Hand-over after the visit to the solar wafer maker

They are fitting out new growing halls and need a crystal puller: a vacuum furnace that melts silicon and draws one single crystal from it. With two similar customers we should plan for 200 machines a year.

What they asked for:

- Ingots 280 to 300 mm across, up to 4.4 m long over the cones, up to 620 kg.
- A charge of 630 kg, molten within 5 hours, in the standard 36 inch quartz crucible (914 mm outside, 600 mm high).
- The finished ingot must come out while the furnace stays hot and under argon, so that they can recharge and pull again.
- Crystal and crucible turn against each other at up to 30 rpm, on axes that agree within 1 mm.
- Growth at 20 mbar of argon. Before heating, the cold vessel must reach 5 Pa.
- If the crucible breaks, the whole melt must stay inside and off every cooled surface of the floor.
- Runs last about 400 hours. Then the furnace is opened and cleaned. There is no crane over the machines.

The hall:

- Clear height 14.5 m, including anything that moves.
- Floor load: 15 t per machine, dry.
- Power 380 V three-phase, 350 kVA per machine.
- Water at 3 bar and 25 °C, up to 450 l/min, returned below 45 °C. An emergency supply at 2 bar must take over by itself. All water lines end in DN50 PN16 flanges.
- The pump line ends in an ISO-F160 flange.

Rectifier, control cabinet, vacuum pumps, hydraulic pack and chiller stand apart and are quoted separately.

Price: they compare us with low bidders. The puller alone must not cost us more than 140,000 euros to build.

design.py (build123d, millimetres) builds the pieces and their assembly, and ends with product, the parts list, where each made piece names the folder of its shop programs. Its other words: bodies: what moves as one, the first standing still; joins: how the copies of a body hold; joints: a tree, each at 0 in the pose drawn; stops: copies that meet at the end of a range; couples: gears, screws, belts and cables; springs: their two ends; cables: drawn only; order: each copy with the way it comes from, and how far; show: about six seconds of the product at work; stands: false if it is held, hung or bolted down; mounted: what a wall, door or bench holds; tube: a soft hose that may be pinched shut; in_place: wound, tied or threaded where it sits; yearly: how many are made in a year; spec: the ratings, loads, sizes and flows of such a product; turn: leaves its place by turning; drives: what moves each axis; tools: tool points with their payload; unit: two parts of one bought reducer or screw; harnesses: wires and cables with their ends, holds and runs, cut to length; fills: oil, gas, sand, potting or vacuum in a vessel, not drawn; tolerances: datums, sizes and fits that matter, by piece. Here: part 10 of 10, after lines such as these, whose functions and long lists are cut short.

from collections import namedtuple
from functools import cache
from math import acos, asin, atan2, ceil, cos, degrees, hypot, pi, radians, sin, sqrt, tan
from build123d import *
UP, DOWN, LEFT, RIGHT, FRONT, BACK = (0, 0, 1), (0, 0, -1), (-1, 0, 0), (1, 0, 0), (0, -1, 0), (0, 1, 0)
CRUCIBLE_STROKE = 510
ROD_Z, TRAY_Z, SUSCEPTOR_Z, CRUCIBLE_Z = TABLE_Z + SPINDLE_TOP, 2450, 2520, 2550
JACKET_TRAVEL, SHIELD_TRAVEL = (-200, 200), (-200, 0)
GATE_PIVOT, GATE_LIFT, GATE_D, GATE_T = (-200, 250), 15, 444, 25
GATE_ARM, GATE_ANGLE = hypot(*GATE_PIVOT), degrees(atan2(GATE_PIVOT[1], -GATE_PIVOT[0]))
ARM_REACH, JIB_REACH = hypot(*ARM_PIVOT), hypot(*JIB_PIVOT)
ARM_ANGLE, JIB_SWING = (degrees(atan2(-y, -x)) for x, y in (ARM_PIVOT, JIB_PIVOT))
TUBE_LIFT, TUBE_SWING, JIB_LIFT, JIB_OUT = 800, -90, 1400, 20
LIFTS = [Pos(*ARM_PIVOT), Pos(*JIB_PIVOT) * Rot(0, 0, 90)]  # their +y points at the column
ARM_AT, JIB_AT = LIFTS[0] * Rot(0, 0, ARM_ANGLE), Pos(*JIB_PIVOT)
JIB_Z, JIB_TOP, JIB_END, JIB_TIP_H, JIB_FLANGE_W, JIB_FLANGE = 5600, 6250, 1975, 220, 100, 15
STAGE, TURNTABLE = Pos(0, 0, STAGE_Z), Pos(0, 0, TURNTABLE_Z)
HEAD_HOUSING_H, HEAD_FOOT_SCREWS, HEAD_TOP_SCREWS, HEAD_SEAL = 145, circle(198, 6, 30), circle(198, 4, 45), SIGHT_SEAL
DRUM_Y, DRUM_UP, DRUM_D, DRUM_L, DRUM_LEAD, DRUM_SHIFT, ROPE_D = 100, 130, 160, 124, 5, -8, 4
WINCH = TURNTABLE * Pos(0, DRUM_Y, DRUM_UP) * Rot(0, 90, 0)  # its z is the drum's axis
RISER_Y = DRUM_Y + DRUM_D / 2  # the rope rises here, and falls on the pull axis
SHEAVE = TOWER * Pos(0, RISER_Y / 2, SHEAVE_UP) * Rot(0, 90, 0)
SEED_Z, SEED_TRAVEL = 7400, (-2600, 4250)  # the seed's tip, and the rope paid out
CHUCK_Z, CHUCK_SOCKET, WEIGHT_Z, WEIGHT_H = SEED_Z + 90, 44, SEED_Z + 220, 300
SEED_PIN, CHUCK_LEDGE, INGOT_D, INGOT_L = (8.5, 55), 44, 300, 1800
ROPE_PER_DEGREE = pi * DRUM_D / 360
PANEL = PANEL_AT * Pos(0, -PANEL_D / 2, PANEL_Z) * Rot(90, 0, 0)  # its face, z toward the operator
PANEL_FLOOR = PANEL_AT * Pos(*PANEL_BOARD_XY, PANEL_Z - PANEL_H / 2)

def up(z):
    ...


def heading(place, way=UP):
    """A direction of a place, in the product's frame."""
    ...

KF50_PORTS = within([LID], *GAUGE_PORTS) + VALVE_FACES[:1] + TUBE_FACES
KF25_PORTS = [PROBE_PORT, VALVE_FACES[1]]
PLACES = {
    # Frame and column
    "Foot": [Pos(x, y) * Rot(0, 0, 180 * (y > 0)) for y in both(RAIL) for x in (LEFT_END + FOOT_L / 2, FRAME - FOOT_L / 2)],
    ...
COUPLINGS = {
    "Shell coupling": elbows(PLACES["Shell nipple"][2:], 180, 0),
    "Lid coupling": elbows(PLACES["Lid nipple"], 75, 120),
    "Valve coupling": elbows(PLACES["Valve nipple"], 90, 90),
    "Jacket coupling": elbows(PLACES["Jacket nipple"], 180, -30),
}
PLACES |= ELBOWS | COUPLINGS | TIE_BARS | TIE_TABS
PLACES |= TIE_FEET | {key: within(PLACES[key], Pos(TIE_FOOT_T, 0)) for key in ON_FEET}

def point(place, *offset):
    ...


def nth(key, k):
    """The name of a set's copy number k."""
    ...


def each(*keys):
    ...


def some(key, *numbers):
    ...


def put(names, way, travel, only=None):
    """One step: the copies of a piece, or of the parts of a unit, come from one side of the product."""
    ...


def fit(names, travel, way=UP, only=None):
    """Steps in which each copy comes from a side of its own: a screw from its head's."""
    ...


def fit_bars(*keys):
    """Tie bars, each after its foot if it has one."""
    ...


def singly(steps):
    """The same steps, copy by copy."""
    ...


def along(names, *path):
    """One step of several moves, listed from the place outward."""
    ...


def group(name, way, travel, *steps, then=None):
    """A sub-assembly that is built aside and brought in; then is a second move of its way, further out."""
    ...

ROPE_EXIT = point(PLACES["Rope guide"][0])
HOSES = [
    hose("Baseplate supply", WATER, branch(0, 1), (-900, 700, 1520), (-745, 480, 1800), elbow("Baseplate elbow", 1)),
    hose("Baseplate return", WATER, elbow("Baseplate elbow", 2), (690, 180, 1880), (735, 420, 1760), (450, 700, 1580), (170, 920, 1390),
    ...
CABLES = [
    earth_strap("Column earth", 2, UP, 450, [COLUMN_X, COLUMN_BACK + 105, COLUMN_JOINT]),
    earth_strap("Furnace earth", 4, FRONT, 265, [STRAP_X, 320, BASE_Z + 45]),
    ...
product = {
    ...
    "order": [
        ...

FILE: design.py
        *group("jib", RIGHT, 400,
               *put("Jib spine", UP, 100), *put("Spine cap", UP, 50, [2]), *put("Spine cap", DOWN, 50, [3]), *put("Jib hub", LEFT, 50),
               *put("Jib web", RIGHT, 50), *put("Jib sole", DOWN, 50), *put("Jib flange", UP, 600), *put("Jib eye", DOWN, 50),
               *put("Jib tail", BACK, 50), *put("Drive seat", DOWN, 250, [2]),
               *[{"put": some("Jib bearing outer", k) + some("Jib bearing inner", k), "path": [heading(hub, (0, 0, 100)), (-250, 0, 0)]}
                 for k, hub in enumerate(PLACES["Jib hub"], 1)]),
        *group("jib gear", FRONT, 300, *put("Swing gear", UP, 50, [2]), *put(("Thrust race", "Thrust washer"), UP, 50, [2])),
        *put("Jib collar", UP, 100), *put("Jib lift shaft", UP, 4400), *fit("Rod pin", 200),
        *group("arm", heading(ARM_AT, RIGHT), 400,
               *put("Arm spine", UP, 100), *put("Spine cap", UP, 50, [1]), *fit("Thrust hub", 50, LEFT), *fit("Swing hub", 50, LEFT),
               *fit("Arm beam", 50), *fit("Arm web", 100), *fit("Arm stile", 100, RIGHT),
               *fit("Web rib", 100, FRONT, (1, 2, 3, 7, 8, 9)), *fit("Web rib", 100, BACK, (4, 5, 6, 10, 11, 12)),
               *put("Drive seat", DOWN, 50, [1]), *put("Seat flag", LEFT, 50), *fit_bars("Spine bar", "Spine tab", "Arm tray"),
               *put("Shaft bush", UP, 150)),
        *put("Tube lift shaft", UP, 3000), *put("Shaft cap", UP, 50), *fit("Shaft cap screw", 150),
        *put(("Thrust race", "Thrust washer"), DOWN, 300, [1]), *put("Swing gear", DOWN, 300, [1]),
        *put(("Tube cylinder", "Tube cylinder rod"), DOWN, 200), *fit("Shaft pin", 200, DOWN), *fit("Cylinder screw", 100),
        *[{"put": [copy], "path": [heading(lift, (0, 15, 0)), heading(lift, (-400, 0, 0))]} for copy, lift in zip(each("Guide key"), LIFTS)],
        *singly(fit("Guide key screw", 300)),
        *[step for k in (1, 2) for step in group(
            f"swing drive {k}", DOWN, 50, *put(("Swing gearbox", "Swing output"), UP, 50, [k]),
            *fit("Pinion key", 20, RIGHT, [k]), *put("Swing pinion", UP, 60, [k]))],
        *singly(fit("Swing drive screw", 220)), *singly(fit("Grease nipple", 30, only=range(1, 11))),
        # Receiving tube
        *put("Throat seal", UP, 150, [3]), *fit("Nut plate", 350, RIGHT),
        *group("tube", UP, 4000,
               *put("Tube foot", UP, 100), *put("Tube wall", UP, 100), *singly(put("Tube baffle", UP, 5000)), *put("Tube jacket", UP, 5600),
               *put("Tube flange", UP, 100), *fit("Hatch nozzle", 200), *fit("Sight nozzle", 200), *fit("Tube port", 100), *fit("Tube nipple", 100),
               *fit("Tube bracket", 100, LEFT), *fit_bars("Tube bar"),
               *fit("Hatch fork", 100), *fit("Hatch lug", 100), *fit("Hatch seal", 100), *fit("Hatch", 100), *fit("Hatch pin", 250),
                   *fit("Hatch screw", 100), *along("Hatch switch", (0, 25, 0), (200, 0, 0)), *fit_bars("Tube tab"),
               *fit("Sight seal", 100), *fit("Sight pane", 100), *fit("Sight cushion", 100), *fit("Sight ring", 100), *fit("Sight screw", 100),
               *fit("Gauge ring", 30, only=(4, 5)), *fit("Vacuum gauge", 30, only=[2]), *fit("Pump valve", 30),
               *singly(fit("Gauge clamp", 80, BACK, range(7, 11)))),
        *fit("Bracket bolt", 300), *put("Throat seal", UP, 100, [4]),
        # Pull head
        *group("seed", UP, 5600, *put("Seed chuck", UP, 100), *put("Crystal", DOWN, 150), *fit("Seed pin", 100), *put("Chuck ring", UP, 100),
               *put("Seed weight", UP, 100)),
        *group("stage", UP, 100,
               *put("Tube cover", UP, 100), *fit("Tube inlet", 50, DOWN), *put("Stage bellows", UP, 100), *put("Stage post", UP, 300),
               *put("Levelling nut", UP, 100, (1, 2, 3)), *put("Stage", UP, 100), *put("Levelling nut", UP, 100, (4, 5, 6))),
        *fit("Tube cover screw", 300), *put("Stage seal", UP, 100),
        *group("head", UP, 200,
               *put("Winch block", UP, 100), *fit("Pot seal", 50),
               *group("left pot", LEFT, 100,
                      *put("Winch pot", LEFT, 100, [1]), *put(("Winch bearing outer", "Winch bearing inner"), RIGHT, 200, [1]),
                      *put("Traverse nut", RIGHT, 200), *fit("Traverse screw", 200)),
               *group("drum", RIGHT, 350, *put("Drum", RIGHT, 100), *fit("Anchor screw", 150),
                      *put(("Spline shaft", "Spline nut"), RIGHT, 300), *fit("Spline nut screw", 100)),
               *group("right pot", RIGHT, 350, *put("Winch pot", RIGHT, 100, [2]),
                   *put(("Winch bearing outer", "Winch bearing inner"), LEFT, 200, [2])),
               *fit("Pot screw", 200), *fit("Pot end seal", 200), *fit("Pot cap", 50), *fit("Winch seal", 200), *fit("Pot end screw", 200),
               *put("Rope seal", UP, 50, (3, 4)), *put("Tower", UP, 50), *fit("Tower screw", 400),
               *group("weighing pulley", RIGHT, 150,
                      *put("Tower cover", RIGHT, 50), *put("Tower seal", LEFT, 50), *fit("Load pin seal", 50), *fit("Load pin", 150), *fit("Load pin screw", 100),
                      *group("sheave", LEFT, 100, *fit("Sheave", 50),
                             *[step for k in (2, 1) for step in put(("Sheave bearing outer", "Sheave bearing inner"), LEFT, 50, [k])])),
               *fit("Tower cover screw", 100), *fit("Cable saddle", 50), *fit("Saddle screw", 50), *fit("Drum switch seal", 100), *fit("Drum switch", 100),
               *put("Amplifier box", UP, 50), *fit("Amplifier screw", 150), *put("Amplifier board", UP, 150), *fit("Amplifier board screw", 150),
               *fit("Cable gland", 50), *put("Mast", UP, 150), *fit("Mast screw", 150),
                   *put(("Slip ring", "Slip ring rotor"), UP, 50),
               *put(("Winch gearbox", "Winch motor", "Winch output"), RIGHT, 150),
               *put("Rope seal", DOWN, 50, [2]), *put("Turntable", DOWN, 50), *fit("Block screw", 100), *fit("Winch gearbox screw", 100),
               *put("Counterweight", UP, 300), *fit("Counterweight screw", 100),
               *put("Rope seal", DOWN, 50, [1]), *put("Head shaft", DOWN, 50), *put("Head pulley", DOWN, 250), *fit("Head screw", 300),
               *group("head drive", DOWN, 200,
                      *put("Head motor plate", UP, 50), *put(("Head motor", "Head motor shaft"), DOWN, 150), *fit("Head motor screw", 100),
                      *put("Head motor key", RIGHT, 50), *put("Head drive pulley", UP, 100), *fit("Head set screw", 100)),
               *put(("Head bearing outer", "Head bearing inner"), DOWN, 200, [2]), *put("Head spacer", DOWN, 200), *put("Head housing", DOWN, 200),
               *put(("Head bearing outer", "Head bearing inner"), DOWN, 150, [1]), *put("Head nut", DOWN, 100), *put("Head seal", DOWN, 100),
               *put("Rope guide", DOWN, 50),
               *[{"put": [copy], "path": [(0, 0, -40), (3 * x, 3 * y, 0)]} for copy, (x, y) in zip(each("Head plate screw"), HEAD_TOP_SCREWS)],
               {"put": each("Head belt"), "in_place": "wound"}),
        *[{"put": [copy], "path": [(0, 0, -60), (3 * x, 3 * y, 0)]} for copy, (x, y) in zip(each("Head housing screw"), HEAD_FOOT_SCREWS)],
        *put("Amplifier lid", UP, 250), *fit("Amplifier lid screw", 250),
        *group("conduit", RIGHT, 700, *put("Conduit", RIGHT, 50), *fit("Conduit clamp", 80, LEFT), *fit("Conduit set screw", 50),
               *fit("Conduit bush", 30)),
        *singly(along("Conduit screw", (0, 0, 90), (0, 400, 0))),
        # Pendant, water headers and gas panel
        *put("Pendant bracket", RIGHT, 200), *put("Pendant socket", RIGHT, 200), *fit("Grease nipple", 30, only=[11]),
        *group("pendant beam", UP, 155,
               *put("Pendant spindle", UP, 50), *put("Pendant sleeve", UP, 50, [1]), *fit("Pendant beam", 50),
               *fit("Pendant pivot", 50, LEFT, [1]), *put("Hinge stop", DOWN, 200), then=(600, 200, 0)),
        *put("Hinge circlip", DOWN, 50), *put("Friction washer", UP, 200, [1]), *put("Stop pin", UP, 200, [1]),
        *group("link", UP, 200,
               *put("Pendant sleeve", UP, 50, [2]), *fit("Pendant link", 50), *fit("Pendant pivot", 50, LEFT, [2]),
               *put("Friction washer", UP, 200, [2]), *put("Stop pin", UP, 200, [2])),
        *group("fore link", UP, 200, *put("Pendant fore link", UP, 50), *fit("Pendant sleeve", 50, LEFT, (3, 4))),
        *group("panel", DOWN, 250,
               *fit("Panel rim", 50), *fit("Panel face", 50), *fit("Panel tab", 50, DOWN), *fit("Panel handle", 50, RIGHT),
                   *put("Panel pivot", UP, 50), *put("Standoff", DOWN, 50),
                   *along("Panel board", (0, 0, 8), heading(PANEL_FLOOR, (0, 120, 0))),
               *singly(along("Panel board screw", (0, 0, 40), heading(PANEL, (0, 0, -150)))),
               *[{"put": [copy], "path": [heading(place, (0, 0, 25)), heading(PANEL, (0, 0, -150))]}
                 for name in ("Handle screw", "Panel pivot screw") for copy, place in zip(each(name), PLACES[name])],
               *fit("Touch screen", 100), *fit("Screen screw", 150), *fit("Signal lamp", 100),
               *[step for button in ("Power lamp", "Reset button", "Start button", "Stop button") for step in fit(button, 100)],
               *fit("Button nut", 50), *put("Friction washer", UP, 200, [3]), *put("Stop pin", UP, 200, [3])),
        *singly(put("Circlip", UP, 200)),
        *fit("Header stay", 100, RIGHT), *put("Header arm", RIGHT, 200),
        *group("supply header", LEFT, 100,
               *put("Supply header", UP, 50), *put("Header cap", DOWN, 50, [1]), *put("Header top", UP, 50, [1]), *put("Cross pipe", LEFT, 50),
               *put("Standpipe", LEFT, 50), *put("Standpipe cap", DOWN, 50, [1]), *put("Standpipe cap", UP, 50, [2]),
               *put("Check valve", BACK, 50, (1, 2)), *put("Water main", BACK, 50), *put("Water flange", BACK, 50, (1, 2))),
        *group("return header", BACK, 300,
               *put("Return header", UP, 50), *put("Header cap", DOWN, 50, [2]), *put("Header top", UP, 50, [2]),
               *put("Check valve", BACK, 50, [3]), *put("Water flange", BACK, 50, [3])),
        *group("electrode header", RIGHT, 100,
               *put("Electrode header", UP, 50), *put("Header cap", DOWN, 50, [3]), *put("Header top", UP, 50, [3]),
               *put("Check valve", BACK, 50, [4]), *put("Water flange", BACK, 50, [4])),
        *fit("Branch valve", 15), *fit("Flow monitor", 15), *singly(fit("Spare valve", 15)), *singly(fit("Safety valve", 50)), *fit("Water sensor", 50),
        *[step for name in ("Baseplate elbow", "Shell elbow", "Tube elbow", *COUPLINGS) for step in singly(fit(name, 15))],
        *fit("Earth stud", 50), *put("Gas plate", LEFT, 100), *fit("Unit pad", 100, LEFT), *put("Pipe bar", LEFT, 100),
        *group("gas lines", DOWN, 100,
               *put("Gas manifold", UP, 50), *put("Manifold gland", UP, 50), *put("Gas feed", BACK, 50), *put("Feed gland", DOWN, 50),
               *put("Argon regulator", DOWN, 150), *put("Flow controller", UP, 50),
               *[step for k in (1, 2, 3) for step in put("Gas valve", UP, 50, (k, k + 3))],
               *put("Riser gland", UP, 50), *put("Gas riser", UP, 50)),
        *put("Gas tab", LEFT, 50), *put(("Air regulator", "Air filter bowl"), LEFT, 100), *fit("Oil block", 100, LEFT),
        *fit("Seat switch", 300, DOWN), *singly(fit("Signal box", 100, LEFT)), *fit("Gas screw", 150), *singly(fit("Unit screw", 150)),
        # Over the electrodes' hoses and the pendant's wiring
        {"put": each("Electrode boot"), "in_place": "opened"},
        *put("Pivot cap", UP, 200), *fit("Panel back", 50, DOWN), *fit("Panel back screw", 50),
    ],
    "tolerances": {"together": [["Hanger plate", "Hanger pad"]]},  # dowelled once the hanger is set in line with the guides
    "tools": [{"on": "Seed chuck-1", "at": (0, 0, CHUCK_Z), "payload_kg": 825},
              {"on": "Crucible-1", "at": (0, 0, CRUCIBLE_Z + 250), "payload_kg": 700},
              {"on": "Jib web-1", "at": point(JIB_AT, JIB_REACH, 0, JIB_Z), "payload_kg": 1800}],  # the lid with its water, on slings from two eyes
    # Rectifier, control cabinet, pumps, oil pack and chiller stand apart; all are fed with 380 V three-phase, 300 kVA.
    #   60 V DC 3000 A, rectifier:  side heater 180 kW, by water-cooled cables to the side bars
    #   45 V DC 2000 A, rectifier:  bottom heater 90 kW, by water-cooled cables to the bottom bars
    #   230 V, four servo drives:   crucible lift 400 W 2.6 A with brake, and crucible motor 750 W 4.5 A, by the base feed;
    #                               head motor 400 W 2.6 A, by the arm feed; winch 750 W 4.5 A with brake, by arm feed, slip ring and winch feed
    #   24 V 30 A, supply unit, and EtherCAT to five signal boxes:
    #     arm:    swing motor 2.5 A with brake and limit switches, pump valve 0.35 A, the tube's vacuum gauge, hatch switch;
    #             through the slip ring, by a screened cable of its own, the amplifier board with load pin (4 to 20 mA) and the drum's two limit switches
    #     base:   throttle 0.8 A, three water sensors, twelve flow monitors on one CAN line, the crucible lift's two switches;
    #             the pyrometer (4 to 20 mA), on which the heaters are controlled, and which trips the rectifier if they overheat
    #     lifts:  four oil solenoids 1.25 A each, the cylinders' four end switches, air pressure switch, seat switch
    #     gas:    six gas valves 0.25 A each, two flow controllers 0.4 A each
    #     lid:    four slides 2.5 A each with brakes, vacuum gauge, the gate's two air valves 0.1 A each and its reed switches
    #   24 V, by cables of their own: the jib's swing motor 2.5 A; the panel board with touch screen 1.9 A, lamps and buttons
    #   Gigabit Ethernet with PoE:  the camera, from the cabinet's computer
    #   Stop button, two channels:  by the pendant feed to the safety relay, which drops the rectifier, all drives, +24V_SAFE and the oil pack
    #   Protection, in the cabinet: a breaker of 6 A for each servo drive, an electronic fuse of 8 A for each box's feed and of 4 A for the
    #                               other 24 V cables; the boxes fuse their own ports. Low flow or hot water in any circuit drops the rectifier
    #   Earth:                      the site's lead goes on the pedestal's lowest stud; straps bond column and furnace to the frame, and the
    #                               motors' own PE cores bond carriage, tube and head
    "cables": [
        {"d": ROPE_D, "finish": "steel", "through": [  # the tungsten rope, from the drum over the sheave to its guide
            ["head", point(TURNTABLE, 0, RISER_Y, DRUM_UP), UP],
            *[["head", point(SHEAVE * Rot(0, 0, angle), 0, RISER_Y / 2), heading(SHEAVE * Rot(0, 0, angle), LEFT)] for angle in range(0, 181, 30)],
            ["head", ROPE_EXIT, DOWN]]},
        {"d": ROPE_D, "finish": "steel", "through": [["head", ROPE_EXIT, DOWN], ["seed", (0, 0, WEIGHT_Z + WEIGHT_H), DOWN]]},  # and its fall
        {"d": ROPE_D, "finish": "steel", "through": [  # and its turns on the drum
            ["drum", point(place, 0, DRUM_D / 2), heading(place, LEFT)]
            for place in (WINCH * Rot(0, 0, angle) * up(DRUM_LEAD * angle / 360) for angle in range(-11 * 360, 1, 30))]},
    ],
    "harnesses": HOSES + CABLES,
    "fills": [{"in": nth(jacket, 1), "of": "water", "litres": litres}
              for jacket, litres in (("Lower jacket", 70), ("Main jacket", 230), ("Outer head", 95), ("Valve jacket", 8), ("Tube jacket", 190))],
    "stands": False,  # anchors of the building hold it down
    "mounted": [*each("Foot"), "Column flange-1"],
    "show": [
        {"move": {"shield lift": SHIELD_TRAVEL[0], "jacket lift": JACKET_TRAVEL[0], "winch": INGOT_L / ROPE_PER_DEGREE, "throttle": 45},
            "seconds": 1},
        {"move": {"winch": 0, "seed turn": 720, "crucible turn": -720, "crucible lift": CRUCIBLE_STROKE}, "seconds": 2.5, "steady": True},
        {"move": {"shield lift": 0, "jacket lift": 0, "crucible lift": 0, "gate swing": -2 * GATE_ANGLE}, "seconds": 0.7},
        {"move": {"gate lift": -GATE_LIFT}, "seconds": 0.2},
        {"move": {"tube lift": TUBE_LIFT}, "seconds": 0.7},
        {"move": {"tube swing": TUBE_SWING, "jib lift": JIB_LIFT / 2}, "seconds": 1.1},
        {"move": {"winch": SEED_TRAVEL[1] / ROPE_PER_DEGREE, "jib swing": JIB_SWING}, "seconds": 1.5},
    ],
    "spec": {
        "size": [None, None, 12050],
        "grams": 12500000,  # an estimate, without water, oil and melt
        "volts": 380, "watts": 280000, "rpm": 35, "mbar": 0.03, "range_c": [20, 1600], "meets": ["argon", "silicon monoxide"],
        "vacuum": each("Baseplate", "Lower wall", "Main wall", "Inner head", "Neck wall", "Valve floor", "Valve wall", "Valve cover", "Tube wall",
                       "Tube cover", "Hatch", "Winch block", "Winch pot", "Tower"),
        "wetted": ["Crucible-1"],
        "flows": [{"of": "water", "bar": 4, "in": point(inlet, 0, 0, 5), "out": point(outlet, 0, 0, 5), "bore": 10}
                  for inlet, outlet in (PLACES["Valve nipple"], PLACES["Shell nipple"][:2])],
        "mates": [
            *[[copy, "ISO-F160 flange", point(place), heading(place, DOWN)] for copy, place in zip(each("Exhaust flange"), PLACES["Exhaust flange"])],
            *[[copy, "KF50 flange", point(place), heading(place)] for copy, place in zip(each("Gauge port", "Relief port", "Tube port"), KF50_PORTS)],
            *[[copy, "KF25 flange", point(place), heading(place)] for copy, place in zip(each("Probe port", "Vent port", "Pump port"),
                                                                                      KF25_PORTS + PLACES["Pump port"])],
        ],
    },
}
